**Kick-off: low-profile digital servo**

Our customers build radio-controlled cars, aircraft and small robots. They have the standard servo opening in their plates, but often no height for a standard servo. We need a low-profile digital servo that fits the same opening. Plan for 50,000 a year.

**Interfaces, all fixed**
- Plate opening 41 x 20.5 mm; four mounting holes on 48.8 x 10 mm.
- Output axis 10.2 mm from the middle of the opening.
- Output for 25-tooth arms, 5.9 mm across, held by an M3 screw.
- Three-way plug for 0.64 mm square posts at 2.54 mm.
- Supply 6 to 7.4 V. Pulses of 900 to 2100 microseconds command 120 degrees.

**Targets**
- At most 36 mm from the underside to the tip of the output, and 55 g without an arm.
- At 7.4 V: 0.9 N m at stall, and 60 degrees in 0.07 s without load.
- Hold 1.5 kg on a 20 mm arm for as long as the user likes, in air up to 40 C.
- Survive a blocked arm, and stall torque against its own end stops.
- Dry use, with dust about.
- A user must be able to change a stripped gear with a screwdriver.
- Works cost of no more than 9 dollars, lead and plug included.

We assemble on our own lines and build our own tooling. Between our shop and regular suppliers we can get pressings, castings, machined and gear-cut parts, plastic, rubber and metal-powder mouldings, extrusions, springs, heat treatment, plating and populated boards. Standard motors, bearings, sensors and fasteners come from the trade. Use what the price allows.

---

**What the arm asks of the motor**

Stall torque of 0.9 N m on a 20 mm arm is 0.9 / 0.02 = 45 N at the link. The lasting load is 1.5 x 9.81 x 0.02 = 0.29 N m, a third of stall. The speed target is 60 / 0.07 = 857 degrees per second, or 143 rpm.

A brushed coreless motor, 15 mm across and 13 mm long, gives 8 mN m at stall and 23,600 rpm at 7.4 V. An iron-cored motor is cheaper, but its heavier rotor has to be reversed at every correction. A brushless one needs a three-phase drive, which the price does not favour. With a gear train at 70% efficiency, the ratio must be at least 0.9 / (0.008 x 0.7) = 161. Speed allows at most 23,600 / 143 = 165. That window sets the train.

**165:1 in a body 20 mm wide**

Walls of 1.1 mm leave 17.8 mm inside. Three stages do not fit. With a last stage of 12:32, the other two need 7.9:1 each, and a 79-tooth wheel at module 0.3 is already 23.7 mm across. Four stages do fit: 10:50 and 12:48 at module 0.3, 11:34 at module 0.4, and 12:32 at module 0.5. Together they give 164.8:1. The largest wheel, on the output, is 16.6 mm over its teeth.

Wheels 14 to 15.4 mm across can stand less than 2 mm off the middle line, so the gear axes lie in one row. The first and third gears share a pin 11 mm from the output. The second gear turns 9 mm further on, directly above the motor.

**Keeping the height down**

The motor stands upright. Lying down it would take 15 mm of height instead of 13, and would need a crown gear.

The second gear's pin cannot pass through the motor pinion below it. A hood moulded on the deck bridges the pinion and holds the pin. The second wheel is a cup that turns over this hood and lifts its own pinion to the third wheel. The tip of the output comes out at 32.3 mm.

**Teeth: brass where the load allows**

I take a tooth form factor of 0.3 throughout. At stall the last mesh carries 0.9 / 0.008 = 113 N on 2.95 mm of face: 113 / (2.95 x 0.5 x 0.3) = 255 MPa. The third wheel carries 0.38 N m, or 56 N at its pitch circle: 56 / (2 x 0.4 x 0.3) = 233 MPa. Both are too close to the yield of brass, about 300 MPa, so these gears are case-hardened steel. The second wheel sees 0.13 / 0.0072 = 18 N, or about 125 MPa, and the first less than half of that. Both are brass, which cuts quickly and needs no hardening.

The three steel pinions are hobbed from bar. Their own teeth, turned down, form stubs that key into toothed holes in the wheels. The brass wheels press onto the teeth. The third wheel is as hard as its pinion and cannot give, so it presses on a ground seat, 0.02 mm tight, and the teeth beyond only key it.

The first wheel is flat, so at this volume it is blanked from strip before hobbing. The second is turned.

**The output shaft**

Wheel, shaft, spline and the sensor's keyed socket are one steel piece. Machining it means bar turning, two tooth cuts and a blind keyed socket. Metal injection moulding forms all of these at once, and 50,000 a year carries the tool. Threading, the stop-pin hole and grinding follow.

The bearings are centred 12 mm apart, and the arm pulls 5 mm above the upper one. At stall the arm puts 45 x 17 / 12 = 64 N on the upper bearing and the teeth add about 65 N. A 6 x 10 x 2.5 bearing has a static rating of about 200 N. The lower one, 5 x 8 x 2.5, carries about 75 N then, but about 130 N when the motor stalls against an end stop. Its static rating is about 90 N, so a larger bearing and seat are needed. In the spline, with a 5.2 mm root and a 3 mm thread inside, torsion is 16 x 900 x 5.2 / (pi x (5.2^4 - 3^4)) = 37 MPa.

**Pins in a plastic case**

The gears run in grease on hardened 2 mm pins. The upper end of the centre pin pushes sideways with about 110 N at stall. Directly in plastic that would be 110 / (2 x 1.3) = 42 MPa, so a brass bush 3.8 mm across spreads it to 110 / (3.8 x 1.5) = 19 MPa.

The case is three mouldings in PA6-GF30. An aluminium middle would carry heat away better, but costs machining and weight. The price decides for plastic, and the controller must then limit the heat. Crush ribs centre the bearings, the motor and the top cover, because moulded seats alone would leave play. The first mesh has 0.05 mm of backlash and tolerates 0.07 mm of error in its centres.

**Stops beyond the commanded travel**

A 2 x 8 grooved pin through the output wheel meets buttresses 95 degrees either side of centre, 35 degrees beyond the command. The force is 0.9 / 0.0056 = 161 N. One end of the pin meets the top cover and the other the deck, on about 6 mm2 together, or 27 MPa. The top cover's share alone would be under a third of that area.

**Sensing, current and wires**

A potentiometer under the output measures its angle. A magnetic sensor would not wear, but needs a magnet and a dearer chip, so the price decides again. Its 220 degree track covers the 190 degrees between the stops. An acetal coupler with crush ribs joins it to the shaft without play, and fits one way only.

Holding 0.3 N m takes 0.3 / 165 = 1.8 mN m at the motor, or about 0.7 A and 1.2 W. Stall takes 3 A. The board measures the bridge current and the motor's temperature, and cuts back to 0.7 A when the motor is hot.

The lead has three 1.4 mm cores and leaves through a rubber relief squeezed in the lower seam. The motor and sensor wires have enough slack to be soldered from the board's open side.

**Assembly and changing a gear**

1. The lower bearing, motor and sensor go into the middle case.
2. The first gear is lowered beside the hood and slid under it. Both pins follow, then the second gear, the output and the third gear.
3. The top cover goes on with its bushes and bearing.
4. The board goes in with its lead and is wired, and the bottom cover closes the case.

Four 2 x 20 screws from below hold all three mouldings. The shaft slides in its bearings and the pins in their bushes, so the top cover lifts off by hand.

**Check against the brief**

- Height: met, 32.3 mm. Mass: 44 g by estimate, under 55 g; to be weighed.
- Opening: met by the body, 40.2 x 20 mm at its largest below the ears. The rubber relief stands 5.4 mm out at one end and has to go in first or bend; to be tested.
- Holes on 48.8 x 10 mm, output axis at 10.2 mm, spline with 25 teeth on 5.9 mm, M3 thread and plug at 2.54 mm: met.
- Supply, pulses and 120 degrees: provided for; to be tested with the controller.
- Stall torque: 0.92 N m by calculation, but not shown: it assumes 70% efficiency, and below 68% it is missed. To be measured on the gear train; a shortfall needs a stronger motor. Speed: 0.07 s on the motor's nominal data, with no margin for friction, so with real gears it is missed. Before release the motor needs a faster winding, with fewer turns of thicker wire, and the controller higher current limits to suit; how much faster is to be tested on the gear train, with starts from rest. The plug's 3.5 A allow at most 3.5 / 3 = 1.17 times the present speed at the same stall torque.
- Lasting load: torque met. I estimate the present winding near 80 C, and the faster one about the same: a tenth fewer turns take 1/0.9 of the current through 0.9 x 0.9 of the resistance, which is equal heat; to be tested at 40 C.
- Blocked arm: current limited, but not soon enough. At 3 A, 22 W heat the 1.5 g rotor by nearly 40 K a second, which a sensor on the can cannot follow. The controller must also cut back by current and time; to be tested.
- End stops: 27 MPa if both ends of the pin share the load; to be tested, with the larger lower bearing.
- Dust: a greased 0.1 mm gap shields the open upper bearing; to be tested.
- Gear change: met for the output and the three gears on pins, though the same screws also free the bottom cover. The motor pinion is pressed on its shaft, and a screwdriver cannot change it alone. For this I supply the middle case as a spare, complete with lower bearing, motor, pinion, sensor, board and lead, into which the user moves the other gears and their two pins. That is dear for one small gear, but takes only the four case screws.
- Volume: met by the chosen processes. Cost: not costed, so the 9 dollars stay open until parts, tooling and assembly are priced.

The model does not yet include the changes needed before release: it still has the present motor winding, current limits and lower bearing.

I accept three trade-offs. The case has no seals, so the servo must stay dry. It has no brake, so it holds only while powered. Unpowered, the output has an estimated 1 degree of free play, which the control loop encloses in use.

design.py (build123d, millimetres) builds the pieces and their assembly, and ends with product, the parts list, where each made piece names the folder of its shop programs. Its other words: bodies: what moves as one, the first standing still; joins: how the copies of a body hold; joints: a tree, each at 0 in the pose drawn; couples: gears, screws, belts and cables; cables: drawn only; order: each copy with the way it comes from, and how far; show: about six seconds of the product at work; yearly: how many are made in a year; spec: the ratings, loads, sizes and flows of such a product; drives: what moves each axis; tools: tool points with their payload. Part 1 of 2:

FILE: design.py
"""Low-profile digital servo: coreless motor, four metal spur stages, 25-tooth output on two ball bearings."""
from math import acos, cos, pi, prod, radians, sin, tan
from typing import NamedTuple

from build123d import *


# The servo's own frame: x along the case toward the lead, y across it, z from the bottom cover to the spline.

# Case
LENGTH, WIDTH, HEIGHT = 40.1, 20, 28.5
LOWER_SEAM, UPPER_SEAM, TOP = 5.6, 13, 26.4
CORNER_R, TOP_EDGE_R, BOTTOM_EDGE_R, SEAM_BREAK = 1.1, 0.8, 0.5, 0.1
DRAFT = 0.6
WALL, ROOF = 1.1, 1.2
SPIGOT_WALL, SPIGOT_PLAY = 0.85, 0.1  # the middle case enters both covers
LEAD_IN, FLOOR_R = 0.3, 0.35
CRUSH, CRUSH_RIB_R, SEAT_RIBS = 0.04, 0.3, 8  # crush ribs take the play out of the moulded seats
GUIDE_X, GUIDE_Y, GUIDE_L = 13.5, 3.8, 2  # eight of them, beside the stiff corner posts, centre the top cover on the deck
MOTOR_SLOPE_X, MOTOR_SLOPE_DROP = -15.5, 1.0
LEAD_SLOPE_X, LEAD_SLOPE_DROP, SLOPE_BLEND_R = 14, 1.9, 10

# Ears: the standard servo footprint, four holes on 48.8 x 10
EAR_SPAN, EAR_W, EAR_T, EAR_TOP, EAR_R = 54, 18.4, 2.6, 20, 0.8
EAR_ROOT_W, EAR_FLARE, EAR_BLEND_R = 19.2, 2, 0.7
MOUNT_PITCH_X, MOUNT_PITCH_Y, MOUNT_D, MOUNT_SLOT = 48.8, 10, 4.4, 2.3
RIB_L, RIB_W, RIB_H, RIB_R, RIB_BLEND_R = 4.2, 1.9, 1.3, 0.3, 0.5

# Pad, label and boss
PAD_W, PAD_TOP, PAD_FOOT_X, PAD_START_X, PAD_END_X, PAD_EDGE_R = 16, 27.6, -19.2, -15.7, 2.6, 0.2
PAD_FOOT_W, PAD_FLARE_X = 18, -12  # the pad widens toward the foot of its ramp
LABEL_X, LABEL_L, LABEL_W, LABEL_R, LABEL_T, LABEL_GAP = -10.3, 9, 13.6, 0.8, 0.125, 0.15
FLUTES, FLUTE_PITCH, FLUTE_W, FLUTE_END_X, FLUTE_L, FLUTE_DEPTH = 6, 2.5, 1.7, 1.5, 6.2, 0.15
STEP_D, STEP_TOP, STEP_EDGE_R, BOSS_D, BOSS_EDGE_R = 14, 27.9, 0.5, 11.4, 0.25
SHAFT_HOLE_D = 6.2  # a narrow, greased gap round the plain journal shields the upper bearing

# Case screws, thread-forming, 2 x 20 with a low pan head
SCREW_PITCH_X, SCREW_PITCH_Y = 35.2, 15.1
SCREW_D, SCREW_L, SCREW_THREAD_L, SCREW_LEAD, SCREW_HEAD_D, SCREW_HEAD_H = 2, 20, 7, 0.6, 3.5, 0.9
SCREW_HOLE_D, SCREW_PILOT_D, SCREW_PILOT_TOP, SCREW_RELIEF, POST_R = 2.2, 1.6, 24, 2.5, 2
NOTCH_R, NOTCH_DEPTH = 2.5, 1.2  # the bottom cover's corners are set back for the heads

PRESSURE_ANGLE = 20


class Teeth(NamedTuple):
    module: float
    count: int
    shift: float
    thinning: float = 0.05  # in modules

    @property
    def pitch_d(self):
        return self.module * self.count

    @property
    def tip_d(self):
        return self.pitch_d + 2 * self.module * (1 + self.shift)

    @property
    def root_d(self):
        return self.tip_d - 4.5 * self.module

    @property
    def backlash(self):
        return self.thinning * self.module


# Gear train, 165:1
SHIFT = 0.4
MOTOR_PINION, WHEEL_1 = Teeth(0.3, 10, SHIFT), Teeth(0.3, 50, -SHIFT, 0.12)  # the fastest mesh bears 0.07 of error in its centres
PINION_1, WHEEL_2 = Teeth(0.3, 12, SHIFT), Teeth(0.3, 48, -SHIFT)
PINION_2, WHEEL_3 = Teeth(0.4, 11, SHIFT), Teeth(0.4, 34, -SHIFT)
PINION_3, OUTPUT_WHEEL = Teeth(0.5, 12, SHIFT), Teeth(0.5, 32, -SHIFT)
STAGES = [(MOTOR_PINION, WHEEL_1), (PINION_1, WHEEL_2), (PINION_2, WHEEL_3), (PINION_3, OUTPUT_WHEEL)]
RATIO = prod(wheel.count / pinion.count for pinion, wheel in STAGES)

# The three shaft lines; both moulds are corrected to hold their centres within 0.03
OUTPUT_X = 10.2
CENTRE_X = OUTPUT_X - (PINION_3.pitch_d + OUTPUT_WHEEL.pitch_d) / 2
MOTOR_X = CENTRE_X - (MOTOR_PINION.pitch_d + WHEEL_1.pitch_d) / 2

# Levels of the gears
DECK_UNDER, DECK_TOP, THRUST_D, THRUST_TOP, BUSH_Z = 14.4, 15.6, 4, 15.7, 25
END_PLAY, OIL_GAP = 0.25, 0.05  # each pin's gears float by END_PLAY; wheels that pass each other keep 0.15 more
MOTOR_PINION_Z, MOTOR_PINION_L, MOTOR_PINION_BORE = 15.5, 1.6, 1.5
WHEEL_1_Z, WHEEL_1_T, PINION_1_TOP = 15.8, 1, 19.2
WHEEL_2_Z, WHEEL_2_T, CUP_TOP = 17.25, 1.6, 22.25
WHEEL_3_Z, WHEEL_3_T = 22.65, 2
OUTPUT_WHEEL_Z, OUTPUT_WHEEL_T = 18.7, 3.5
CUP_D, CUP_BORE, CUP_WEB = 9.4, 7.2, 1.3
STUB_1_D, STUB_2_D, STUB_3_D, STUB_PRESS = 3.7, 4.6, 6.3, 0.03  # pinion teeth turned down to key into their wheels
# The third wheel is hardened: it is pressed on by a ground seat, and a toothed hole above that keys it to the stub's thinner end
SEAT_3_L, SEAT_3_PRESS, LAND_3_L, KEY_3_D, KEY_3_HOLE_D = 1.2, 0.02, 0.95, 5.9, 6.1
KEY_3_HOLE = PINION_3._replace(shift=SHIFT + 0.05, thinning=0)
EDGE_BREAK = 0.1

# Pins, bushes, and the hood that carries the second pin over the motor pinion
PIN_D, CENTRE_PIN_L, SECOND_PIN_L, PIN_TOP = 2, 14, 8, 26.3
PIN_L_TOLERANCE = 0.1  # each pin stands between two blind seats, and must reach well into its bush
# With this play and the teeth's backlash, the output has under 1 degree of free play.
GEAR_BORE = 2.02  # too small to grind, so reamed to size before the quench, which moves it by 0.002
THIN_GEAR_BORE = 2.03  # the first and second pinions are thin, and their bores close as the brass wheels are pressed on
BUSH_D, BUSH_L, BUSH_BORE, BUSH_PRESS, BUSH_BOSS_D = 3.8, 1.5, 2.01, 0.04, 6
HOOD_D, HOOD_CAP_D, HOOD_CEILING, HOOD_TOP, HOOD_CLEAR = 6.6, 4.2, 17.3, 20.7, 0.3
HOOD_ROOM_D, GEAR_1_SLIDE = 4.4, 1  # gear 1 is lowered beside the hood and slid under it

# End stops, beyond the commanded travel: a grooved pin through the output wheel meets a buttress with each end,
# one in the top cover and one on the deck, which share the stall torque on 6 mm2
STOP_RADIUS, STOP_ANGLE, STOP_PIN_L, STOP_PIN_TOP = 5.6, 95, 8, 23.9
STOP_PIN_D = 2.06  # its three ridges are drawn as one round, as driven
STOP_X, STOP_Y, STOP_Z, STOP_T, STOP_TIE_T = 4.5, 5.2, 22.55, 1.8, 1
DECK_STOP_X, DECK_STOP_Y, DECK_STOP_T, DECK_STOP_TOP = 5, 4.3, 2.8, 18.4


class Bearing(NamedTuple):
    bore: float
    outside: float
    width: float
    inner_land: float
    outer_land: float


# Output shaft and its bearings
SPLINE_TEETH, SPLINE_D, SPLINE_ROOT_D, SPLINE_LAND, SPLINE_Z, SPLINE_TIP = 25, 5.9, 5.2, 0.1, 28.4, 32.3  # 25T servo spline
ARM_THREAD, ARM_PITCH, ARM_THREAD_L, ARM_DRILL_L, ARM_SINK_D = 3, 0.5, 5, 6.5, 3.4  # M3 for the arm's screw
UPPER_BEARING, UPPER_BEARING_Z = Bearing(6, 10, 2.5, 7.1, 8.9), 25  # MR106
LOWER_BEARING, LOWER_BEARING_Z = Bearing(5, 8, 2.5, 5.9, 7.1), 13  # MR85ZZ
# Crush ribs grip the outer rings, and the shaft's shoulders keep them in
JOURNAL_PLAY, SHAFT_END_PLAY, RING_RELIEF = 0.005, 0.2, 0.12  # the shaft slides into both bearings
SHAFT_FOOT, NECK_D, HUB_D, SHOULDER_R = 12.9, 5.8, 7, 0.5
SOCKET_AF, SOCKET_KEY, SOCKET_L = 2.4, 0.6, 2.5  # for the coupler: a square, keyed by two cut corners, its whole side toward the stop pin
CORING_D, CORING_L, DRILL_POINT = 2.2, 11, 118  # the shaft is cored from its foot

# Motor
MOTOR_D, MOTOR_L, MOTOR_SHAFT_D, MOTOR_PILOT_D, MOTOR_PILOT_L = 15, 13, 1.5, 4.5, 0.9
MOTOR_SCREW_D, MOTOR_SCREW_L, MOTOR_SCREW_PITCH, MOTOR_HOLE_D = 1.6, 3, 11, 1.8
MOTOR_SCREW_HEAD_D, MOTOR_SCREW_HEAD_H, MOTOR_TAP_L, MOTOR_KNURL_D = 3.2, 1.3, 2.4, 1.58
COIL_D, COIL_T, COIL_TOP, COIL_FOOT, COIL_DISC_T, AIR_GAP = 13.2, 0.5, -2.9, -11.4, 1, 0.2
MOTOR_TAB_X, MOTOR_TAB_Y, MOTOR_TAB_Z, MOTOR_TAB_L, MOTOR_STEP_H, TAB_W, TAB_T = 6.5, 3, 0.6, 2, 1.1, 0.9, 0.25
CRADLE_BORE, CRADLE_D, CRADLE_END_X, CRADLE_Z = 15.2, 17.2, -4, 8

# Potentiometer and its coupler
POT_W, POT_T, POT_TOP, POT_PILOT_D, POT_PILOT_L, POT_PLAY = 10, 3.3, 9.8, 7, 0.7, 0.1
POT_SHAFT_D, POT_FLAT, POT_SHAFT_TOP = 3, 0.8, 11.9  # a D shaft, whose flat faces away from the tabs at the middle of the track
POT_TAB_PITCH, POT_TAB_L, POT_TAB_Z = 2, 1.2, 9
POT_TUBE_D, POT_RIB_PITCH, POT_RIB_T, POT_RIB_Z = 10, 6.4, 1, 7.6
POT_SCREW_D, POT_SCREW_L, POT_SCREW_LEAD, POT_SCREW_PILOT_D, POT_BOSS_W = 1.7, 7, 0.5, 1.4, 3.4
POT_SCREW_HEAD_D, POT_SCREW_HEAD_H = 5, 1
POT_BITE, POT_LEDGE_SHY = 1.2, 0.05  # each of two heads bears this far on the potentiometer's back, and as far on a ledge in the wall
COUPLER_D, COUPLER_Z, COUPLER_L, COUPLER_PLUG_L, COUPLER_PLAY = 4.8, 10.7, 2.05, 2.3, 0.06
COUPLER_RIB_PITCH, COUPLER_RIB_R = 1.6, 0.2
FOAM_L, FOAM_W, FOAM_R, FOAM_T = 8, 7, 1, 1.2

# Board
BOARD_Z, BOARD_T, BOARD_W, BOARD_START_X, BOARD_END_X, BOARD_GAP = 3.6, 0.8, 17.2, -4.4, 17.8, 0.3
LEDGE_R, LEDGE_X, LEDGE_L, LEDGE_Y = 3.2, -2.8, 1.2, 7.8
PEG_X, PEG_Y, PEG_D, PEG_Z, PEG_HOLE_D, PEG_RIB_T, PEG_RIB_Z = -1.4, 7.1, 1.2, 2.6, 1.4, 2, 4.5  # two pegs in the middle case locate it
LEAD_PAD_X, LEAD_PAD_PITCH, POT_PAD_X, MOTOR_PAD_X, MOTOR_PAD_Y = 15.6, 2, 2.9, 2.2, 5.2
WIRE_NOTCH_X, WIRE_NOTCH_W = -0.3, 7  # the sensor's wires pass to the board's open side
LOOP_R, LOOP_PITCH, MOTOR_BOW_X, MOTOR_BOW_Y = 1.9, 0.8, -0.4, 5.8  # slack, so that the wires are soldered from the open side

# Lead and its strain relief
CORE_D, MOTOR_WIRE_D, POT_WIRE_D = 1.4, 0.9, 0.6
RELIEF_NECK_W, RELIEF_NECK_T, RELIEF_LIP, RELIEF_FLANGE_T, RELIEF_TAIL_L, RELIEF_R = 6.2, 3.2, 0.6, 0.9, 4.5, 0.8
NOTCH_W, NOTCH_T, RELIEF_BORE_W, RELIEF_BORE_T = 6, 2.8, 4, 1.2  # the case squeezes the rubber by a fifth, and the rubber grips the lead

# Plug: JR servo plug, three sockets at 2.54 for 0.64 square posts
PLUG_L, PLUG_W, PLUG_T, PLUG_PITCH = 14.3, 8.3, 2.7, 2.54
NOSE_L, NOSE_W, NOSE_CHAMFER, PLUG_REBATE = 9, 7.9, 0.4, 0.2
WINDOW_X, WINDOW_L, TONGUE_END_X, TONGUE_W = 3.2, 2.4, 8.7, 1.8
CONTACT_X, CONTACT_W, CONTACT_BOX_L, CONTACT_L, POST_W = 1, 1.8, 3.9, 11.5, 0.7
PLUG_AT, PLUG_HEADING, PLUG_ROLL = (83.6, 4.5), 79, 7

# Ratings at 7.4 V
VOLTS, STALL_AMPS, TRAVEL, ARM_L = 7.4, 3, 120, 20
MOTOR_RPM, MOTOR_STALL, EFFICIENCY = 23600, 0.008, 0.7
STALL_TORQUE, SPEED = round(MOTOR_STALL * RATIO * EFFICIENCY, 1), round(MOTOR_RPM * 6 / RATIO)  # 0.9 N m; 60 degrees in 0.07 s

BASE = (Align.CENTER, Align.CENTER, Align.MIN)
HANG = (Align.CENTER, Align.CENTER, Align.MAX)
SCREWS = [(i * SCREW_PITCH_X / 2, j * SCREW_PITCH_Y / 2) for i in (-1, 1) for j in (-1, 1)]
MOTOR_SCREWS = [(MOTOR_X, j * MOTOR_SCREW_PITCH / 2) for j in (-1, 1)]
POT_SCREW_Y = POT_W / 2 + POT_SCREW_HEAD_D / 2 - POT_BITE
POT_SCREWS = [(OUTPUT_X, j * POT_SCREW_Y) for j in (-1, 1)]
PEGS = [(PEG_X, j * PEG_Y) for j in (-1, 1)]
STOP_PIN_X, STOP_PIN_Y = OUTPUT_X + STOP_RADIUS * cos(radians(STOP_ANGLE)), STOP_RADIUS * sin(radians(STOP_ANGLE))  # at its stop
EAR_UNDER = EAR_TOP - EAR_T
BOARD_TOP = BOARD_Z + BOARD_T
POT_Z = POT_TOP - POT_T
MOTOR_Z = DECK_UNDER - MOTOR_L
SPIGOT_Z = BOARD_TOP + 0.2
GEAR_TOP = BUSH_Z - END_PLAY + OIL_GAP
PINION_2_Z, PINION_3_Z = HOOD_TOP + OIL_GAP, PINION_1_TOP + OIL_GAP
HUB_TOP = UPPER_BEARING_Z - SHAFT_END_PLAY


def level(z):
    return Plane.XY.offset(z)


def corner_posts(radius):
    """The four corners of the case, each rounded about its screw."""
    reach = 10
    with BuildSketch() as posts:
        with GridLocations(SCREW_PITCH_X + reach, SCREW_PITCH_Y + reach, 2, 2):
            RectangleRounded(reach + 2 * radius, reach + 2 * radius, radius)
    return posts.sketch


def room(inset=0):
    """The inside of a cover, between its walls and corner posts, or an outline that far within it."""
    with BuildSketch() as inside:
        Rectangle(LENGTH - 2 * (WALL + inset), WIDTH - 2 * (WALL + inset))
        add(corner_posts(POST_R + inset), mode=Mode.SUBTRACT)
        fillet(inside.vertices().group_by(Axis.X)[0] + inside.vertices().group_by(Axis.X)[-1]
               + inside.vertices().group_by(Axis.Y)[0] + inside.vertices().group_by(Axis.Y)[-1], 0.6 - inset / 3)
    return inside.sketch


def drafted(sketch, z0, z1):
    """The sketch drawn from z0 to z1, its sides leaning in by the mould's draft."""
    with BuildPart() as prism:
        with BuildSketch(level(z0)):
            add(sketch)
        extrude(amount=z1 - z0)
        draft(prism.faces().filter_by(Plane.XY, reverse=True), level(z0), DRAFT if z1 > z0 else -DRAFT)
    return prism.part


def roof_line(under=0):
    """The top cover from the side: level in the middle, sloping to both ends."""
    end, top = LENGTH / 2, TOP - under
    with BuildSketch() as side:
        Polygon((-end, UPPER_SEAM), (end, UPPER_SEAM), (end, top - LEAD_SLOPE_DROP), (LEAD_SLOPE_X, top),
                (MOTOR_SLOPE_X, top), (-end, top - MOTOR_SLOPE_DROP), align=None)
        fillet(side.vertices().group_by(Axis.Y)[-1], SLOPE_BLEND_R)
    return side.sketch


def roof_edges(solid):
    """The edges where a roof meets its walls."""
    roof = [face for face in solid.faces() if face.normal_at().Z > 0.5]
    return [edge for face in roof for edge in face.edges() if sum(edge in other.edges() for other in roof) == 1]


def ear_plan():
    """Both ears, flared at their roots."""
    root, tip = LENGTH / 2, EAR_SPAN / 2
    with BuildSketch() as ears:
        with BuildLine():
            Polyline((root + EAR_FLARE, EAR_W / 2), (tip, EAR_W / 2), (tip, 0), (root - WALL + 0.2, 0),
                     (root - WALL + 0.2, EAR_ROOT_W / 2), (root - 0.4, EAR_ROOT_W / 2))
            TangentArc((root + EAR_FLARE, EAR_W / 2), (root - 0.4, EAR_ROOT_W / 2), tangent=(-1, 0))
        make_face()
        mirror(about=Plane.XZ)
        fillet([v for v in ears.vertices().group_by(Axis.X)[-1] if abs(v.Y) > 1], EAR_R)
        mirror(about=Plane.YZ)
    return ears.sketch


def seat(x, y, mouth, diameter, depth, way):
    """A round seat with a lead-in, sunk from its mouth along +z (way 1) or -z (way -1)."""
    r = diameter / 2
    with BuildPart() as tool:
        with BuildSketch(Plane((x, y, mouth), x_dir=(1, 0, 0), z_dir=(0, -way, 0))):
            Polygon((0, 0), (r + LEAD_IN / 2, 0), (r, LEAD_IN), (r, depth), (0, depth), align=None)
        revolve(axis=Axis((x, y, 0), (0, 0, 1)))
    return tool.part


def ribbed_seat(x, mouth, diameter, depth, way):
    """A seat on a shaft line, size for size, with crush ribs that grip and centre its part where the moulding comes out wide."""
    with BuildPart() as tool:
        add(seat(x, 0, mouth, diameter, depth, way))
        with BuildSketch(level(mouth + way * LEAD_IN)):
            with Locations((x, 0)), PolarLocations(diameter / 2 - CRUSH + CRUSH_RIB_R, SEAT_RIBS):
                Circle(CRUSH_RIB_R)
        extrude(amount=way * depth, mode=Mode.SUBTRACT)
    return tool.part


def peg(radius, length, way):
    """A drafted peg or crush rib with a lead-in, standing along +z (way 1) or -z (way -1)."""
    tip = radius - length * tan(radians(DRAFT))
    with BuildPart() as pin:
        with BuildSketch(Plane((0, 0, 0), x_dir=(1, 0, 0), z_dir=(0, -way, 0))):
            Polygon((0, 0), (radius, 0), (tip, length - LEAD_IN), (tip - LEAD_IN / 2, length), (0, length), align=None)
        revolve(axis=Axis.Z)
    return pin.part


def d_section(diameter, flat):
    """A round with one flat, on +x at that distance from its axis."""
    with BuildSketch() as section:
        Circle(diameter / 2)
        with Locations((flat, 0)):
            Rectangle(diameter, diameter, align=(Align.MIN, Align.CENTER), mode=Mode.SUBTRACT)
    return section.sketch


def keyed_square(across):
    """A square with its two corners on -x cut off, which fits its mate one way only."""
    with BuildSketch() as section:
        Rectangle(across, across)
        chamfer(section.vertices().group_by(Axis.X)[0], SOCKET_KEY)
    return section.sketch


def pad_plan():
    """The pad from above, flared toward the foot of its ramp."""
    with BuildSketch() as plan:
        with BuildLine():
            Polyline((PAD_FLARE_X, PAD_W / 2), (PAD_END_X, PAD_W / 2), (PAD_END_X, 0), (PAD_FOOT_X, 0), (PAD_FOOT_X, PAD_FOOT_W / 2))
            TangentArc((PAD_FLARE_X, PAD_W / 2), (PAD_FOOT_X, PAD_FOOT_W / 2), tangent=(-1, 0))
        make_face()
        mirror(about=Plane.XZ)
    return plan.sketch


def relief_notch():
    """The opening in the lower seam that grips the strain relief's neck."""
    with BuildPart() as notch:
        with BuildSketch(Plane.YZ.offset(LENGTH / 2)):
            with Locations((0, LOWER_SEAM)):
                RectangleRounded(NOTCH_W, NOTCH_T, RELIEF_R)
        extrude(amount=2 * WALL, both=True)
    return notch.part


def make_top_cover():
    with BuildPart() as cover:
        with BuildSketch(level(UPPER_SEAM)):
            RectangleRounded(LENGTH, WIDTH, CORNER_R)
        extrude(amount=HEIGHT - UPPER_SEAM, taper=DRAFT)
        with BuildSketch(Plane.XZ):
            add(roof_line())
        extrude(amount=WIDTH, both=True, mode=Mode.INTERSECT)
        fillet(roof_edges(cover.part), TOP_EDGE_R)

        # Ears; the end walls under them draw with the core
        with BuildPart() as skirt:
            with BuildSketch(level(UPPER_SEAM)):
                RectangleRounded(LENGTH, WIDTH, CORNER_R)
            extrude(amount=EAR_UNDER - UPPER_SEAM, taper=-DRAFT)
            Box(EAR_SPAN, EAR_ROOT_W, 2 * HEIGHT, mode=Mode.INTERSECT)
        with BuildSketch(level(EAR_UNDER)):
            add(ear_plan())
            with GridLocations(MOUNT_PITCH_X, MOUNT_PITCH_Y, 2, 2):
                Circle(MOUNT_D / 2, mode=Mode.SUBTRACT)
            with GridLocations(EAR_SPAN, MOUNT_PITCH_Y, 2, 2):
                Rectangle(EAR_SPAN - MOUNT_PITCH_X, MOUNT_SLOT, mode=Mode.SUBTRACT)
        extrude(amount=EAR_T)
        with BuildPart() as blend:
            corner = LENGTH / 2 - (EAR_TOP - UPPER_SEAM) * tan(radians(DRAFT)) - 0.02
            with BuildSketch(Plane.XZ):
                with Locations((corner + EAR_BLEND_R, EAR_TOP + EAR_BLEND_R - 0.01)):
                    Rectangle(2 * EAR_BLEND_R, 2 * EAR_BLEND_R, align=(Align.MAX, Align.MAX))
                    Circle(EAR_BLEND_R, mode=Mode.SUBTRACT)
            extrude(amount=WIDTH / 2 - CORNER_R + 0.1, both=True)
            mirror(about=Plane.YZ)
        with BuildPart() as rib:
            root, tip = LENGTH / 2 - WALL / 2, LENGTH / 2 + RIB_L
            with BuildSketch(Plane.XZ):
                with BuildLine():
                    Polyline((root, EAR_TOP + RIB_H), (root, EAR_TOP - 1), (tip + 1.5, EAR_TOP - 1))
                    TangentArc((root, EAR_TOP + RIB_H), (tip + 1.5, EAR_TOP - 1), tangent=(1, 0))
                make_face()
            extrude(amount=RIB_W / 2, both=True)
            fillet(rib.edges().filter_by(GeomType.CIRCLE), RIB_R)
            with Locations((root, 0, EAR_TOP)):  # a patch of the ear, into which the rib is blended
                Box(tip + 1.8 - root, RIB_W + 4 * RIB_BLEND_R, EAR_T / 2, align=(Align.MIN, Align.CENTER, Align.MAX))
            patch = rib.faces().filter_by(Plane.XY).sort_by(Axis.Z)[-1]
            fillet([e for e in patch.edges() if abs(e.center().Y) < RIB_W / 2 + 0.1 and e.center().X < tip + RIB_BLEND_R], RIB_BLEND_R)
            mirror(about=Plane.YZ)

        # Pad with its ramp, label recess, and flutes that run out toward the label
        with BuildPart() as pad:
            foot = TOP - MOTOR_SLOPE_DROP + 0.1
            with BuildSketch(Plane.XZ):
                Polygon((PAD_FOOT_X, foot - 1), (PAD_END_X, foot - 1), (PAD_END_X, PAD_TOP), (PAD_START_X, PAD_TOP),
                        (PAD_FOOT_X, foot), align=None)
            extrude(amount=WIDTH / 2, both=True)
            with BuildSketch():
                add(pad_plan())
            extrude(amount=HEIGHT, mode=Mode.INTERSECT)
            fillet([e for e in pad.edges() if e.center().Z > foot + 0.1], PAD_EDGE_R)
        with BuildSketch(level(PAD_TOP)):
            with Locations((LABEL_X, 0)):
                RectangleRounded(LABEL_L + 2 * LABEL_GAP, LABEL_W + 2 * LABEL_GAP, LABEL_R + LABEL_GAP)
        extrude(amount=-LABEL_T, mode=Mode.SUBTRACT)
        with BuildSketch(Plane((FLUTE_END_X, 0, PAD_TOP - FLUTE_DEPTH), x_dir=(FLUTE_L, 0, -FLUTE_DEPTH), z_dir=(FLUTE_DEPTH, 0, FLUTE_L))):
            with GridLocations(0, FLUTE_PITCH, 1, FLUTES):
                RectangleRounded(FLUTE_L + 1, FLUTE_W, 0.6, align=(Align.MAX, Align.CENTER))
        extrude(amount=1, mode=Mode.SUBTRACT)

        # Stepped boss
        with BuildPart() as boss:
            with Locations((OUTPUT_X, 0, TOP - LEAD_SLOPE_DROP)):
                Cylinder(STEP_D / 2, STEP_TOP - TOP + LEAD_SLOPE_DROP, align=BASE)
                Cylinder(BOSS_D / 2, HEIGHT - TOP + LEAD_SLOPE_DROP, align=BASE)
            rims = boss.edges().filter_by(GeomType.CIRCLE).group_by(Axis.Z)
            fillet([rims[-1][0], rims[-2].sort_by(SortBy.RADIUS)[0]], BOSS_EDGE_R)
            fillet(boss.edges().filter_by(GeomType.CIRCLE).group_by(SortBy.RADIUS)[-1].sort_by(Axis.Z)[-1], STEP_EDGE_R)

        # Gear room, cored up into the pad
        with BuildPart(mode=Mode.SUBTRACT) as gear_room:
            add(drafted(room(), UPPER_SEAM, TOP))
            with BuildSketch(Plane.XZ):
                add(roof_line(ROOF))
            extrude(amount=WIDTH, both=True, mode=Mode.INTERSECT)
            fillet(roof_edges(gear_room.part), FLOOR_R)
        with BuildSketch(level(PAD_TOP - LABEL_T - ROOF)):
            with Locations(((PAD_START_X + PAD_END_X) / 2, 0)):
                RectangleRounded(PAD_END_X - PAD_START_X - 2 * WALL, PAD_W - 2 * WALL, 1)
        extrude(amount=-2 * ROOF, mode=Mode.SUBTRACT)

        # Bush bosses, bearing seat and stop buttresses
        with BuildSketch(level(BUSH_Z)):
            with Locations((MOTOR_X, 0), (CENTRE_X, 0)):
                Circle(BUSH_BOSS_D / 2)
            with Locations((OUTPUT_X, 0)):
                Circle(UPPER_BEARING.outside / 2 + WALL)
        extrude(amount=BUSH_L)
        for x in (MOTOR_X, CENTRE_X):
            add(seat(x, 0, BUSH_Z, BUSH_D - BUSH_PRESS, BUSH_L, 1), mode=Mode.SUBTRACT)
        add(ribbed_seat(OUTPUT_X, UPPER_BEARING_Z, UPPER_BEARING.outside, UPPER_BEARING.width, 1), mode=Mode.SUBTRACT)
        with Locations((OUTPUT_X, 0, UPPER_BEARING_Z)):
            Cylinder((UPPER_BEARING.outside + LEAD_IN) / 2 + 0.1, ROOF, align=HANG, mode=Mode.SUBTRACT)
            Cylinder(UPPER_BEARING.outer_land / 2, UPPER_BEARING.width + RING_RELIEF, align=BASE, mode=Mode.SUBTRACT)
            Cylinder(SHAFT_HOLE_D / 2, HEIGHT - UPPER_BEARING_Z, align=BASE, mode=Mode.SUBTRACT)
        with BuildSketch(level(STOP_Z)):
            with Locations((STOP_X, STOP_Y)):
                Rectangle(STOP_PIN_X - PIN_D / 4 - STOP_X, STOP_T, align=(Align.MIN, Align.MIN))
            with Locations((STOP_PIN_X - PIN_D, STOP_Y)):
                Rectangle(STOP_TIE_T, WIDTH / 2 - WALL + 0.2 - STOP_Y, align=(Align.CENTER, Align.MIN))
            with Locations((STOP_PIN_X, STOP_PIN_Y)):
                Circle(STOP_PIN_D / 2, mode=Mode.SUBTRACT)
            mirror(about=Plane.XZ)
        extrude(amount=TOP - ROOF + 0.1 - STOP_Z)

        # Pilot holes for the case screws
        with BuildSketch(level(UPPER_SEAM)):
            with Locations(SCREWS):
                Circle(SCREW_PILOT_D / 2 + 0.08)
        extrude(amount=SCREW_PILOT_TOP - UPPER_SEAM, taper=DRAFT, mode=Mode.SUBTRACT)
        for x, y in SCREWS:
            add(seat(x, y, UPPER_SEAM, SCREW_HOLE_D, SCREW_RELIEF, 1), mode=Mode.SUBTRACT)
    return cover.part


def outer_wall():
    """The middle case between the seams, as one solid."""
    with BuildPart() as wall:
        with BuildSketch(level(LOWER_SEAM)):
            RectangleRounded(LENGTH, WIDTH, CORNER_R)
        extrude(amount=UPPER_SEAM - LOWER_SEAM, taper=DRAFT)
        chamfer(wall.faces().sort_by(Axis.Z)[-1].edges(), SEAM_BREAK)
    return wall.part


def make_middle_case():
    with BuildPart() as case:
        add(outer_wall())

        # The raised deck and the lower spigot locate the covers
        add(drafted(room(SPIGOT_PLAY), UPPER_SEAM, DECK_TOP))
        chamfer(case.faces().sort_by(Axis.Z)[-1].edges(), LEAD_IN)
        with BuildSketch(level(LOWER_SEAM)):
            add(room(SPIGOT_PLAY))
        extrude(amount=SPIGOT_Z - LOWER_SEAM)
        chamfer(case.faces().sort_by(Axis.Z)[0].edges(), LEAD_IN / 2)
        add(drafted(room(SPIGOT_PLAY + SPIGOT_WALL), SPIGOT_Z, DECK_UNDER), mode=Mode.SUBTRACT)
        guide, inset = peg(CRUSH_RIB_R, GUIDE_L, 1), WALL - CRUSH + CRUSH_RIB_R
        with Locations(level(UPPER_SEAM)):
            with GridLocations(2 * GUIDE_X, WIDTH - 2 * inset, 2, 2):
                add(guide)
            with GridLocations(LENGTH - 2 * inset, 2 * GUIDE_Y, 2, 2):
                add(guide)

        # Motor pocket
        with BuildSketch(level(DECK_UNDER)):
            with Locations((MOTOR_X, 0)):
                Circle(CRADLE_D / 2)
            with Locations((CRADLE_END_X, 0)):
                Rectangle(LENGTH / 2, WIDTH, align=(Align.MAX, Align.CENTER))
            add(room(SPIGOT_WALL / 2), mode=Mode.INTERSECT)
        extrude(amount=CRADLE_Z - DECK_UNDER, taper=DRAFT)
        with BuildSketch(level(DECK_UNDER)):
            with Locations((CENTRE_X + 0.2, 0)):
                Circle(THRUST_D / 2)
        extrude(amount=PIN_TOP - CENTRE_PIN_L - WALL - DECK_UNDER, taper=DRAFT)
        with Locations((MOTOR_X, 0, DECK_UNDER)):
            depth = DECK_UNDER - CRADLE_Z
            Cone(CRADLE_BORE / 2 + depth * tan(radians(DRAFT)), CRADLE_BORE / 2, depth, align=HANG, mode=Mode.SUBTRACT)

        # Hood over the motor pinion, open toward the first wheel
        with BuildSketch(level(DECK_TOP)):
            with Locations((MOTOR_X, 0)):
                Circle(HOOD_D / 2)
            with Locations((CENTRE_X, 0)):
                Circle(WHEEL_1.tip_d / 2 + HOOD_CLEAR, mode=Mode.SUBTRACT)
        extrude(amount=HOOD_TOP - DECK_TOP, taper=DRAFT)
        with Locations((MOTOR_X, 0, HOOD_CEILING)):
            Cylinder(HOOD_CAP_D / 2, HOOD_TOP - HOOD_CEILING, align=BASE)
        add(ribbed_seat(MOTOR_X, DECK_UNDER, MOTOR_PILOT_D, DECK_TOP - DECK_UNDER, 1), mode=Mode.SUBTRACT)
        with Locations((MOTOR_X, 0, DECK_TOP)):
            Cone(HOOD_ROOM_D / 2, HOOD_CAP_D / 2 + 0.05, HOOD_CEILING - DECK_TOP, align=BASE, mode=Mode.SUBTRACT)
        with Locations(level(DECK_TOP)), Locations(MOTOR_SCREWS):
            Hole(MOTOR_HOLE_D / 2, depth=DECK_TOP - DECK_UNDER)

        # Pin seats
        with Locations((CENTRE_X, 0, DECK_TOP)):
            Cylinder(THRUST_D / 2, THRUST_TOP - DECK_TOP, align=BASE)
        add(seat(CENTRE_X, 0, THRUST_TOP, PIN_D, THRUST_TOP - PIN_TOP + CENTRE_PIN_L, -1), mode=Mode.SUBTRACT)
        add(seat(MOTOR_X, 0, HOOD_TOP, PIN_D, HOOD_TOP - PIN_TOP + SECOND_PIN_L, -1), mode=Mode.SUBTRACT)

        # Stop buttresses, clear of the first wheel on its way in
        with BuildSketch(level(DECK_TOP)):
            with Locations((DECK_STOP_X, DECK_STOP_Y)):
                Rectangle(STOP_PIN_X - PIN_D / 4 - DECK_STOP_X, DECK_STOP_T, align=(Align.MIN, Align.MIN))
            with Locations((STOP_PIN_X, STOP_PIN_Y)):
                Circle(STOP_PIN_D / 2, mode=Mode.SUBTRACT)
            with Locations((CENTRE_X + GEAR_1_SLIDE, 0)):
                Circle(WHEEL_1.tip_d / 2 + HOOD_CLEAR, mode=Mode.SUBTRACT)
            mirror(about=Plane.XZ)
        extrude(amount=DECK_STOP_TOP - DECK_TOP)

        # Tube for the lower bearing and the potentiometer, tied to the walls by the ribs that clock it
        wall_y = WIDTH / 2 - WALL - SPIGOT_WALL / 2
        with BuildSketch(level(DECK_UNDER)):
            with Locations((OUTPUT_X, 0)):
                Circle(POT_TUBE_D / 2)
        extrude(amount=POT_TOP - DECK_UNDER, taper=DRAFT)
        with BuildSketch(level(DECK_UNDER)):
            with Locations((OUTPUT_X, 0)), GridLocations(POT_RIB_PITCH, 0, 2, 1):
                Rectangle(POT_RIB_T, 2 * wall_y)
        extrude(amount=POT_RIB_Z - DECK_UNDER, taper=DRAFT)
        with BuildSketch(level(DECK_UNDER)):  # the bosses of its two screws, which are also its seat
            with Locations((OUTPUT_X, 0)):
                Rectangle(POT_BOSS_W, 2 * wall_y)
        extrude(amount=POT_TOP - DECK_UNDER, taper=DRAFT)
        with Locations((OUTPUT_X, 0, POT_TOP)):
            Box(POT_W + 2 * POT_PLAY, POT_W + 2 * POT_PLAY, POT_T, align=HANG, mode=Mode.SUBTRACT)
        with Locations((OUTPUT_X, 0, POT_TOP)), GridLocations(POT_RIB_PITCH, POT_W + 2 * (CRUSH_RIB_R - CRUSH), 2, 2):
            add(peg(CRUSH_RIB_R, POT_TOP - POT_RIB_Z - EDGE_BREAK, -1))
        add(seat(OUTPUT_X, 0, POT_TOP, POT_PILOT_D + POT_PLAY, LOWER_BEARING_Z - POT_TOP, 1), mode=Mode.SUBTRACT)
        add(ribbed_seat(OUTPUT_X, DECK_TOP, LOWER_BEARING.outside, DECK_TOP - LOWER_BEARING_Z, -1), mode=Mode.SUBTRACT)

        # Ledges and room for the heads of those screws, and their pilot holes
        ledge_y, ledge_z = POT_SCREW_Y + POT_SCREW_HEAD_D / 2 - POT_BITE, POT_Z + POT_LEDGE_SHY
        with BuildSketch(level(POT_TOP)):
            with Locations((OUTPUT_X, 0)), GridLocations(0, wall_y + ledge_y, 1, 2):
                Rectangle(POT_BOSS_W - 2 * EDGE_BREAK, wall_y - ledge_y)
        extrude(amount=ledge_z - POT_TOP, taper=DRAFT)
        with Locations((OUTPUT_X, 0, ledge_z)):
            Box(POT_SCREW_HEAD_D + 2 * POT_PLAY, WIDTH - 2 * WALL, ledge_z - SPIGOT_Z, align=HANG, mode=Mode.SUBTRACT)
        for x, y in POT_SCREWS:
            add(seat(x, y, POT_TOP, POT_SCREW_PILOT_D, POT_SCREW_L - POT_T + 0.7, 1), mode=Mode.SUBTRACT)

        # Two ribs with pegs, on which the board lies while it is wired
        rib_y = PEG_Y - PEG_RIB_T / 2
        with BuildSketch(level(DECK_UNDER)):
            with Locations((PEG_X, 0)), GridLocations(0, wall_y + rib_y, 1, 2):
                Rectangle(PEG_RIB_T, wall_y - rib_y)
        extrude(amount=PEG_RIB_Z - DECK_UNDER, taper=DRAFT)
        with Locations(level(PEG_RIB_Z)), Locations(PEGS):
            add(peg(PEG_D / 2, PEG_RIB_Z - PEG_Z, -1))

        # Screw holes, and the notch for the strain relief with room for its inner flange
        with BuildSketch(level(LOWER_SEAM)):
            with Locations(SCREWS):
                Circle(SCREW_HOLE_D / 2 + 0.08)
        extrude(amount=UPPER_SEAM - LOWER_SEAM, taper=DRAFT, mode=Mode.SUBTRACT)
        add(relief_notch(), mode=Mode.SUBTRACT)
        with Locations((LENGTH / 2 - WALL, 0, LOWER_SEAM)):
            Box(2 * WALL, RELIEF_NECK_W + 2 * RELIEF_LIP + 0.2, RELIEF_NECK_T + 2 * RELIEF_LIP + 0.2,
                align=(Align.MAX, Align.CENTER, Align.CENTER), mode=Mode.SUBTRACT)
    return case.part


def make_bottom_cover():
    with BuildPart() as cover:
        with BuildSketch(level(LOWER_SEAM)):
            RectangleRounded(LENGTH, WIDTH, CORNER_R)
        extrude(amount=-LOWER_SEAM, taper=DRAFT)
        fillet(cover.faces().sort_by(Axis.Z)[0].edges(), BOTTOM_EDGE_R)
        chamfer(cover.faces().sort_by(Axis.Z)[-1].edges(), SEAM_BREAK)
        with BuildSketch():
            add(corner_posts(NOTCH_R))
        extrude(amount=NOTCH_DEPTH, mode=Mode.SUBTRACT)

        # Room for the motor and the board, with ledges under the board
        with BuildPart(mode=Mode.SUBTRACT) as board_room:
            add(drafted(room(), LOWER_SEAM, WALL))
            fillet(board_room.faces().sort_by(Axis.Z)[0].edges(), FLOOR_R)
            with BuildSketch(level(WALL)):
                add(corner_posts(LEDGE_R))
                with Locations((LEDGE_X, 0)), GridLocations(0, WIDTH / 2 + LEDGE_Y, 1, 2):
                    RectangleRounded(LEDGE_L, WIDTH / 2 - LEDGE_Y, 0.3)
            extrude(amount=BOARD_Z - WALL, mode=Mode.SUBTRACT)
        with BuildSketch(level(LOWER_SEAM)):
            with Locations(SCREWS):
                Circle(SCREW_HOLE_D / 2 + 0.05)
        extrude(amount=NOTCH_DEPTH - LOWER_SEAM, taper=DRAFT, mode=Mode.SUBTRACT)
        add(relief_notch(), mode=Mode.SUBTRACT)
    return cover.part


def tooth_half_angle(teeth, radius):
    """Half the angle, in radians, that an involute tooth spans at a radius."""
    pressure = radians(PRESSURE_ANGLE)
    here = acos(min(teeth.pitch_d / 2 * cos(pressure) / radius, 1))
    thickness = teeth.module * (pi / 2 + 2 * teeth.shift * tan(pressure)) - teeth.backlash
    return thickness / teeth.pitch_d + tan(pressure) - pressure - tan(here) + here


def gear_outline(teeth, tip_d=None):
    """Involute teeth, the first on +x; tip_d where they are turned down."""
    root, tip = teeth.root_d / 2, (tip_d or teeth.tip_d) / 2
    foot = max(root, teeth.pitch_d / 2 * cos(radians(PRESSURE_ANGLE)))
    radii = [foot + (tip - foot) * k / 3 for k in range(4)]
    step = 2 * pi / teeth.count

    def flank(middle, side):
        return [(r * cos(middle + side * tooth_half_angle(teeth, r)), r * sin(middle + side * tooth_half_angle(teeth, r)))
                for r in [root] * (foot > root) + radii]

    edges = []
    for k in range(teeth.count):
        rising, falling, following = flank(k * step, -1), flank(k * step, 1), flank((k + 1) * step, -1)
        for points in (rising, falling):
            edges.append(Edge.make_spline([Vector(p) for p in points[-4:]]))
            if foot > root:
                edges.append(Edge.make_line(points[0], points[1]))
        edges.append(Edge.make_three_point_arc(rising[-1], (tip * cos(k * step), tip * sin(k * step)), falling[-1]))
        edges.append(Edge.make_three_point_arc(falling[0], (root * cos((k + 0.5) * step), root * sin((k + 0.5) * step)), following[0]))
    return Face(Wire(edges))


def pinion(teeth, bore, face, stub_d=0, below=0, above=0):
    """A pinion whose teeth go on, turned down, as a stub below or above its face"""
    length = below + face + above
    with BuildPart() as gear:
        with BuildSketch():
            add(gear_outline(teeth))
        extrude(amount=length)
        if stub_d:
            with BuildSketch(Plane.XZ):
                end, shoulder, way = (0, below, 1) if below else (length, face, -1)
                Polygon((stub_d / 2 - 2 * EDGE_BREAK, end), (teeth.tip_d, end), (teeth.tip_d, shoulder), (stub_d / 2, shoulder),
                        (stub_d / 2, end + way * 2 * EDGE_BREAK), align=None)
            revolve(axis=Axis.Z, mode=Mode.SUBTRACT)
        with Locations(level(length)):
            CounterSinkHole(bore / 2, bore / 2 + EDGE_BREAK, depth=length, counter_sink_angle=90)
        with Locations(Plane.YX):
            CounterSinkHole(bore / 2, bore / 2 + EDGE_BREAK, depth=length, counter_sink_angle=90)
    return gear.part


def make_motor_pinion():
    return pinion(MOTOR_PINION, MOTOR_PINION_BORE, MOTOR_PINION_L)


def make_first_pinion():
    shoulder = WHEEL_1_Z + WHEEL_1_T
    return pinion(PINION_1, THIN_GEAR_BORE, PINION_1_TOP - shoulder, STUB_1_D, below=shoulder - THRUST_TOP)


def make_second_pinion():
    return pinion(PINION_2, THIN_GEAR_BORE, GEAR_TOP - CUP_TOP, STUB_2_D, below=CUP_TOP - PINION_2_Z)


def make_third_pinion():
    shoulder, length = WHEEL_3_Z - PINION_3_Z, GEAR_TOP - PINION_3_Z
    land, key = shoulder + LAND_3_L, KEY_3_D / 2
    with BuildPart() as gear:
        add(pinion(PINION_3, GEAR_BORE, shoulder, STUB_3_D, above=length - shoulder))
        with BuildSketch(Plane.XZ):
            Polygon((STUB_3_D / 2, land), (STUB_3_D, land), (STUB_3_D, length), (key - EDGE_BREAK, length), (key, length - EDGE_BREAK),
                    (key, land + 2 * EDGE_BREAK), align=None)
        revolve(axis=Axis.Z, mode=Mode.SUBTRACT)
    return gear.part


def make_first_wheel():
    """With a toothed hole for its pinion's stub"""
    with BuildPart() as wheel:
        with BuildSketch():
            add(gear_outline(WHEEL_1))
            add(gear_outline(PINION_1, STUB_1_D - STUB_PRESS), mode=Mode.SUBTRACT)
        extrude(amount=WHEEL_1_T)
    return wheel.part


def make_third_wheel():
    """With a seat and a toothed hole for its pinion's stub"""
    with BuildPart() as wheel:
        with BuildSketch():
            add(gear_outline(WHEEL_3))
            add(gear_outline(KEY_3_HOLE, KEY_3_HOLE_D), mode=Mode.SUBTRACT)
        extrude(amount=WHEEL_3_T)
        seat_r = (STUB_3_D - SEAT_3_PRESS) / 2
        with Locations(Plane.YX):
            CounterSinkHole(seat_r, seat_r + EDGE_BREAK, depth=SEAT_3_L, counter_sink_angle=90)
    return wheel.part


def make_second_wheel():
    """A cup that covers the hood and lifts its pinion to the third wheel"""
    height = CUP_TOP - WHEEL_2_Z
    with BuildPart() as wheel:
        with BuildSketch():
            add(gear_outline(WHEEL_2))
        extrude(amount=WHEEL_2_T)
        Cylinder(CUP_D / 2, height, align=BASE)
        chamfer(wheel.edges().sort_by(Axis.Z)[-1], LEAD_IN)
        Cylinder(CUP_BORE / 2, height - CUP_WEB, align=BASE, mode=Mode.SUBTRACT)
        with BuildSketch():
            add(gear_outline(PINION_2, STUB_2_D - STUB_PRESS))
        extrude(amount=height, mode=Mode.SUBTRACT)
    return wheel.part


def output_profile():
    """Radii and heights of the output shaft without its teeth, from its foot to the spline's tip."""
    lower, upper = (LOWER_BEARING.bore - JOURNAL_PLAY) / 2, (UPPER_BEARING.bore - JOURNAL_PLAY) / 2
    wheel, wheel_top, collar = OUTPUT_WHEEL.root_d / 2 - 1, OUTPUT_WHEEL_Z + OUTPUT_WHEEL_T, LOWER_BEARING_Z + LOWER_BEARING.width
    return [(r, z - SHAFT_FOOT) for r, z in [
        (lower - LEAD_IN / 2, SHAFT_FOOT), (lower, SHAFT_FOOT + LEAD_IN), (lower, collar), (NECK_D / 2, collar),
        (NECK_D / 2, OUTPUT_WHEEL_Z), (wheel, OUTPUT_WHEEL_Z), (wheel, wheel_top), (HUB_D / 2, wheel_top),
        (HUB_D / 2, HUB_TOP), (upper, HUB_TOP), (upper, SPLINE_Z - 0.2), (SPLINE_D / 2 + 0.01, SPLINE_Z),
        (SPLINE_D / 2 + 0.01, SPLINE_TIP - EDGE_BREAK), (SPLINE_D / 2 - EDGE_BREAK, SPLINE_TIP)]]


def spline_points():
    """The corners of the spline's vee teeth."""
    step, tip, root = 2 * pi / SPLINE_TEETH, SPLINE_LAND / SPLINE_D, SPLINE_LAND / SPLINE_ROOT_D
    tooth = [(SPLINE_D, -tip), (SPLINE_D, tip), (SPLINE_ROOT_D, step / 2 - root), (SPLINE_ROOT_D, step / 2 + root)]
    return [(d / 2 * cos(k * step + a), d / 2 * sin(k * step + a)) for k in range(SPLINE_TEETH) for d, a in tooth]


def make_output_gear():
    length = SPLINE_TIP - SHAFT_FOOT
    with BuildPart() as gear:
        with BuildSketch(Plane.XZ) as section:
            Polygon((0, 0), *output_profile(), (0, length), align=None)
            fillet([v for v in section.vertices() if 0 < v.X < HUB_D / 2 + 0.1
                    and -0.1 < v.Y + SHAFT_FOOT - OUTPUT_WHEEL_Z < OUTPUT_WHEEL_T + 0.1], SHOULDER_R)
        revolve(axis=Axis.Z)
        with BuildSketch(level(OUTPUT_WHEEL_Z - SHAFT_FOOT)):
            add(gear_outline(OUTPUT_WHEEL))
        extrude(amount=OUTPUT_WHEEL_T)
        with BuildSketch(level(SPLINE_Z - SHAFT_FOOT)):
            Circle(SPLINE_D)
            Polygon(*spline_points(), align=None, mode=Mode.SUBTRACT)
        extrude(amount=SPLINE_TIP - SPLINE_Z, mode=Mode.SUBTRACT)
        with Locations(level(length)):
            CounterSinkHole(ARM_THREAD / 2, ARM_SINK_D / 2, depth=ARM_THREAD_L, counter_sink_angle=90)
            Hole((ARM_THREAD - ARM_PITCH) / 2, depth=ARM_DRILL_L)
        with Locations(level(length - ARM_DRILL_L)):
            drill = (ARM_THREAD - ARM_PITCH) / 2
            Cone(0, drill, drill / tan(radians(DRILL_POINT / 2)), align=HANG, mode=Mode.SUBTRACT)

        # Coring, the socket for the coupler, and the stop pin's hole
        Cone(CORING_D / 2, CORING_D / 2 - 0.1, CORING_L, align=BASE, mode=Mode.SUBTRACT)
        with BuildSketch():
            add(keyed_square(SOCKET_AF))
        extrude(amount=SOCKET_L, mode=Mode.SUBTRACT)
        chamfer(gear.faces().sort_by(Axis.Z)[0].inner_wires()[0].edges(), 2 * EDGE_BREAK)
        with Locations((STOP_RADIUS, 0, OUTPUT_WHEEL_Z + OUTPUT_WHEEL_T - SHAFT_FOOT)):
            CounterSinkHole(PIN_D / 2, PIN_D / 2 + EDGE_BREAK, depth=OUTPUT_WHEEL_T, counter_sink_angle=90)
    return gear.part


def make_pin_bush():
    """Knurled outside; takes a gear pin's upper end and the gear's end thrust"""
    with BuildPart() as bush:
        Cylinder(BUSH_D / 2, BUSH_L, align=BASE)
        chamfer(bush.edges().sort_by(Axis.Z)[-1], 2 * EDGE_BREAK)
        with Locations(Plane.YX):
            CounterSinkHole(BUSH_BORE / 2, BUSH_BORE / 2 + 2 * EDGE_BREAK, depth=BUSH_L, counter_sink_angle=90)
    return bush.part

def make_coupler():
    """Keys the potentiometer to the output, one way only, and stops on its shaft's end; three ribs at each end leave no play"""
    socket, rib_offset = POT_SHAFT_TOP - COUPLER_Z, COUPLER_RIB_R - CRUSH
    with BuildPart() as coupler:
        Cylinder(COUPLER_D / 2, COUPLER_L, align=BASE)
        with BuildSketch(level(COUPLER_L)):
            add(keyed_square(SOCKET_AF - COUPLER_PLAY))
        extrude(amount=COUPLER_PLUG_L)
        chamfer(coupler.faces().sort_by(Axis.Z)[-1].edges(), LEAD_IN)
        with BuildSketch(level(COUPLER_L)):
            with Locations((rib_offset - SOCKET_AF / 2, 0), *[(SOCKET_AF / 2 - rib_offset, j * COUPLER_RIB_PITCH / 2) for j in (-1, 1)]):
                Circle(COUPLER_RIB_R)
        extrude(amount=COUPLER_PLUG_L - 2 * LEAD_IN)
        with BuildSketch():
            add(d_section(POT_SHAFT_D + COUPLER_PLAY, POT_FLAT + COUPLER_PLAY / 2))
        extrude(amount=socket, mode=Mode.SUBTRACT)
        chamfer(coupler.faces().sort_by(Axis.Z)[0].inner_wires()[0].edges(), EDGE_BREAK)
        with BuildSketch(level(socket)):
            with Locations((-rib_offset - POT_SHAFT_D / 2, 0), *[(POT_FLAT + rib_offset, j * COUPLER_RIB_PITCH / 2) for j in (-1, 1)]):
                Circle(COUPLER_RIB_R)
        extrude(amount=2 * EDGE_BREAK - socket)
    return coupler.part


def make_strain_relief():
    """Its axis is z, from the case's outer face; a flange lies on each side of the wall"""
    flange = (RELIEF_NECK_W + 2 * RELIEF_LIP, RELIEF_NECK_T + 2 * RELIEF_LIP, RELIEF_R + RELIEF_LIP)
    with BuildPart() as relief:
        with BuildSketch():
            RectangleRounded(RELIEF_NECK_W, RELIEF_NECK_T, RELIEF_R)
        extrude(amount=-WALL)
        with BuildSketch(level(0), level(-WALL - RELIEF_FLANGE_T)):
            RectangleRounded(*flange)
        extrude(amount=RELIEF_FLANGE_T)
        with BuildSketch(level(RELIEF_FLANGE_T)):
            RectangleRounded(RELIEF_NECK_W + 0.4, RELIEF_NECK_T + 0.4, RELIEF_R + 0.4)
        extrude(amount=RELIEF_TAIL_L, taper=3)
        with BuildSketch():
            SlotOverall(RELIEF_BORE_W, RELIEF_BORE_T)
        extrude(amount=2 * RELIEF_TAIL_L, both=True, mode=Mode.SUBTRACT)
    return relief.part


def board_outline():
    """Cut away round the motor, the sensor's wires and the two corner posts, with holes for the pegs"""
    with BuildSketch() as outline:
        with Locations((BOARD_START_X, 0)):
            Rectangle(BOARD_END_X - BOARD_START_X, BOARD_W, align=(Align.MIN, Align.CENTER))
        with Locations((MOTOR_X, 0)):
            Circle(MOTOR_D / 2 + BOARD_GAP, mode=Mode.SUBTRACT)
            RectangleRounded(2 * (WIRE_NOTCH_X - MOTOR_X), WIRE_NOTCH_W, 1, mode=Mode.SUBTRACT)
        add(corner_posts(POST_R + BOARD_GAP), mode=Mode.SUBTRACT)
        fillet(outline.vertices().group_by(Axis.Y)[0] + outline.vertices().group_by(Axis.Y)[-1], 0.5)
        with Locations(PEGS):
            Circle(PEG_HOLE_D / 2, mode=Mode.SUBTRACT)
    return outline.sketch


def make_control_board():
    with BuildPart() as board:
        with BuildSketch():
            add(board_outline())
        extrude(amount=BOARD_T)
    return board.part


def make_insulating_pad():
    """Foam on the potentiometer's back: squeezed by a quarter on the controller, it holds the board on its ledges"""
    with BuildPart() as pad:
        with BuildSketch():
            RectangleRounded(FOAM_L, FOAM_W, FOAM_R)
        extrude(amount=FOAM_T)
    return pad.part


def make_label():
    with BuildPart() as label:
        with BuildSketch():
            RectangleRounded(LABEL_L, LABEL_W, LABEL_R)
        extrude(amount=LABEL_T)
    return label.part


# Bought parts


def make_motor():
    """Can, magnet and brush cap, hanging from the front face"""
    with BuildPart() as motor:
        Cylinder(MOTOR_D / 2, MOTOR_L, align=HANG)
        chamfer(motor.edges().filter_by(GeomType.CIRCLE), LEAD_IN)
        Cylinder(MOTOR_PILOT_D / 2, MOTOR_PILOT_L, align=BASE)
        with BuildSketch(Plane.XZ):  # the gap between can and magnet, in which the winding turns
            can, magnet, bore = COIL_D / 2 + AIR_GAP, COIL_D / 2 - COIL_T - AIR_GAP, MOTOR_SHAFT_D / 2 + 0.02
            floor, roof, magnet_foot = COIL_FOOT - AIR_GAP, COIL_TOP + AIR_GAP, COIL_FOOT + COIL_DISC_T + AIR_GAP
            Polygon((0, MOTOR_PILOT_L), (0, floor), (can, floor), (can, roof), (magnet, roof), (magnet, magnet_foot),
                    (bore, magnet_foot), (bore, MOTOR_PILOT_L), align=None)
        revolve(axis=Axis.Z, mode=Mode.SUBTRACT)
        with GridLocations(0, MOTOR_SCREW_PITCH, 1, 2):
            Cylinder(MOTOR_SCREW_D / 2, MOTOR_TAP_L, align=HANG, mode=Mode.SUBTRACT)
        with Locations((MOTOR_TAB_X - MOTOR_TAB_L, 0, -MOTOR_L)):  # two solder tabs in a step of the brush cap
            Box(MOTOR_D, MOTOR_D, MOTOR_STEP_H, align=(Align.MIN, Align.CENTER, Align.MIN), mode=Mode.SUBTRACT)
        with Locations((MOTOR_TAB_X, 0, MOTOR_TAB_Z - MOTOR_L)), GridLocations(0, 2 * MOTOR_TAB_Y, 1, 2):
            Box(MOTOR_TAB_L, TAB_W, TAB_T, align=(Align.MAX, Align.CENTER, Align.CENTER))
    return motor.part


def make_motor_rotor():
    """Shaft, commutator disc and self-supporting winding"""
    knurl_z, tip = MOTOR_PINION_Z - DECK_UNDER, MOTOR_PINION_Z + MOTOR_PINION_L - DECK_UNDER
    shaft, knurl, coil, disc_top = MOTOR_SHAFT_D / 2, MOTOR_KNURL_D / 2, COIL_D / 2, COIL_FOOT + COIL_DISC_T
    with BuildPart() as rotor:
        with BuildSketch(Plane.XZ):
            Polygon((0, tip), (0, COIL_FOOT), (coil, COIL_FOOT), (coil, COIL_TOP), (coil - COIL_T, COIL_TOP), (coil - COIL_T, disc_top),
                    (shaft, disc_top), (shaft, knurl_z), (knurl, knurl_z), (knurl, tip - EDGE_BREAK), (knurl - EDGE_BREAK, tip), align=None)
        revolve(axis=Axis.Z)
    return rotor.part


def make_potentiometer():
    """Hangs from its seating face"""
    with BuildPart() as pot:
        with BuildSketch():
            RectangleRounded(POT_W, POT_W, 0.4)
        extrude(amount=-POT_T)
        Cylinder(POT_PILOT_D / 2, POT_PILOT_L, align=BASE)
        with Locations(level(POT_PILOT_L)):
            Hole(POT_SHAFT_D / 2 + 0.02, depth=POT_T)
        with Locations((-POT_W / 2, 0, POT_TAB_Z - POT_TOP)), GridLocations(0, POT_TAB_PITCH, 1, 3):
            Box(POT_TAB_L, TAB_W, TAB_T, align=(Align.MAX, Align.CENTER, Align.CENTER))
    return pot.part


def make_potentiometer_shaft():
    with BuildPart() as shaft:
        with Locations(level(POT_PILOT_L)):
            Cylinder(POT_SHAFT_D / 2, POT_T - OIL_GAP, align=HANG)
        with BuildSketch(level(POT_PILOT_L)):
            add(d_section(POT_SHAFT_D, POT_FLAT))
        extrude(amount=POT_SHAFT_TOP - POT_TOP - POT_PILOT_L)
        chamfer(shaft.faces().sort_by(Axis.Z)[-1].edges(), 2 * EDGE_BREAK)
    return shaft.part


def inner_ring(bearing):
    with BuildPart() as ring:
        Cylinder(bearing.inner_land / 2, bearing.width, align=BASE)
        Cylinder(bearing.bore / 2, bearing.width, align=BASE, mode=Mode.SUBTRACT)
    return ring.part


def outer_ring(bearing):
    """With the ball set, which lies a little below the ring's faces."""
    with BuildPart() as ring:
        Cylinder(bearing.outside / 2, bearing.width, align=BASE)
        chamfer(ring.edges().filter_by(GeomType.CIRCLE), EDGE_BREAK)
        Cylinder(bearing.outer_land / 2, bearing.width, align=BASE, mode=Mode.SUBTRACT)
        with BuildSketch(level(bearing.width / 2)):
            Circle(bearing.outer_land / 2)
            Circle(bearing.inner_land / 2 + 0.03, mode=Mode.SUBTRACT)
        extrude(amount=bearing.width / 2 - 0.2, both=True)
    return ring.part


def pan_screw(d, length, head_d, head_h):
    with BuildPart() as screw:
        Cylinder(head_d / 2, head_h, align=BASE)
        fillet(screw.edges().sort_by(Axis.Z)[-1], head_h / 2)
        Cylinder(d / 2, length, align=HANG)
        chamfer(screw.edges().sort_by(Axis.Z)[0], d / 8)
        with BuildSketch(level(head_h)):
            Rectangle(d * 1.1, d / 4)
            Rectangle(d / 4, d * 1.1)
        extrude(amount=-head_h * 0.7, mode=Mode.SUBTRACT)
    return screw.part


def dowel(length, d=PIN_D, lead_in=0.2):
    with BuildPart() as pin:
        Cylinder(d / 2, length, align=BASE)
        chamfer(pin.edges().filter_by(GeomType.CIRCLE), lead_in)
    return pin.part


def make_case_screw():
    return pan_screw(SCREW_D, SCREW_L, SCREW_HEAD_D, SCREW_HEAD_H)


def make_motor_screw():
    return pan_screw(MOTOR_SCREW_D, MOTOR_SCREW_L, MOTOR_SCREW_HEAD_D, MOTOR_SCREW_HEAD_H)


def make_potentiometer_screw():
    return pan_screw(POT_SCREW_D, POT_SCREW_L, POT_SCREW_HEAD_D, POT_SCREW_HEAD_H)
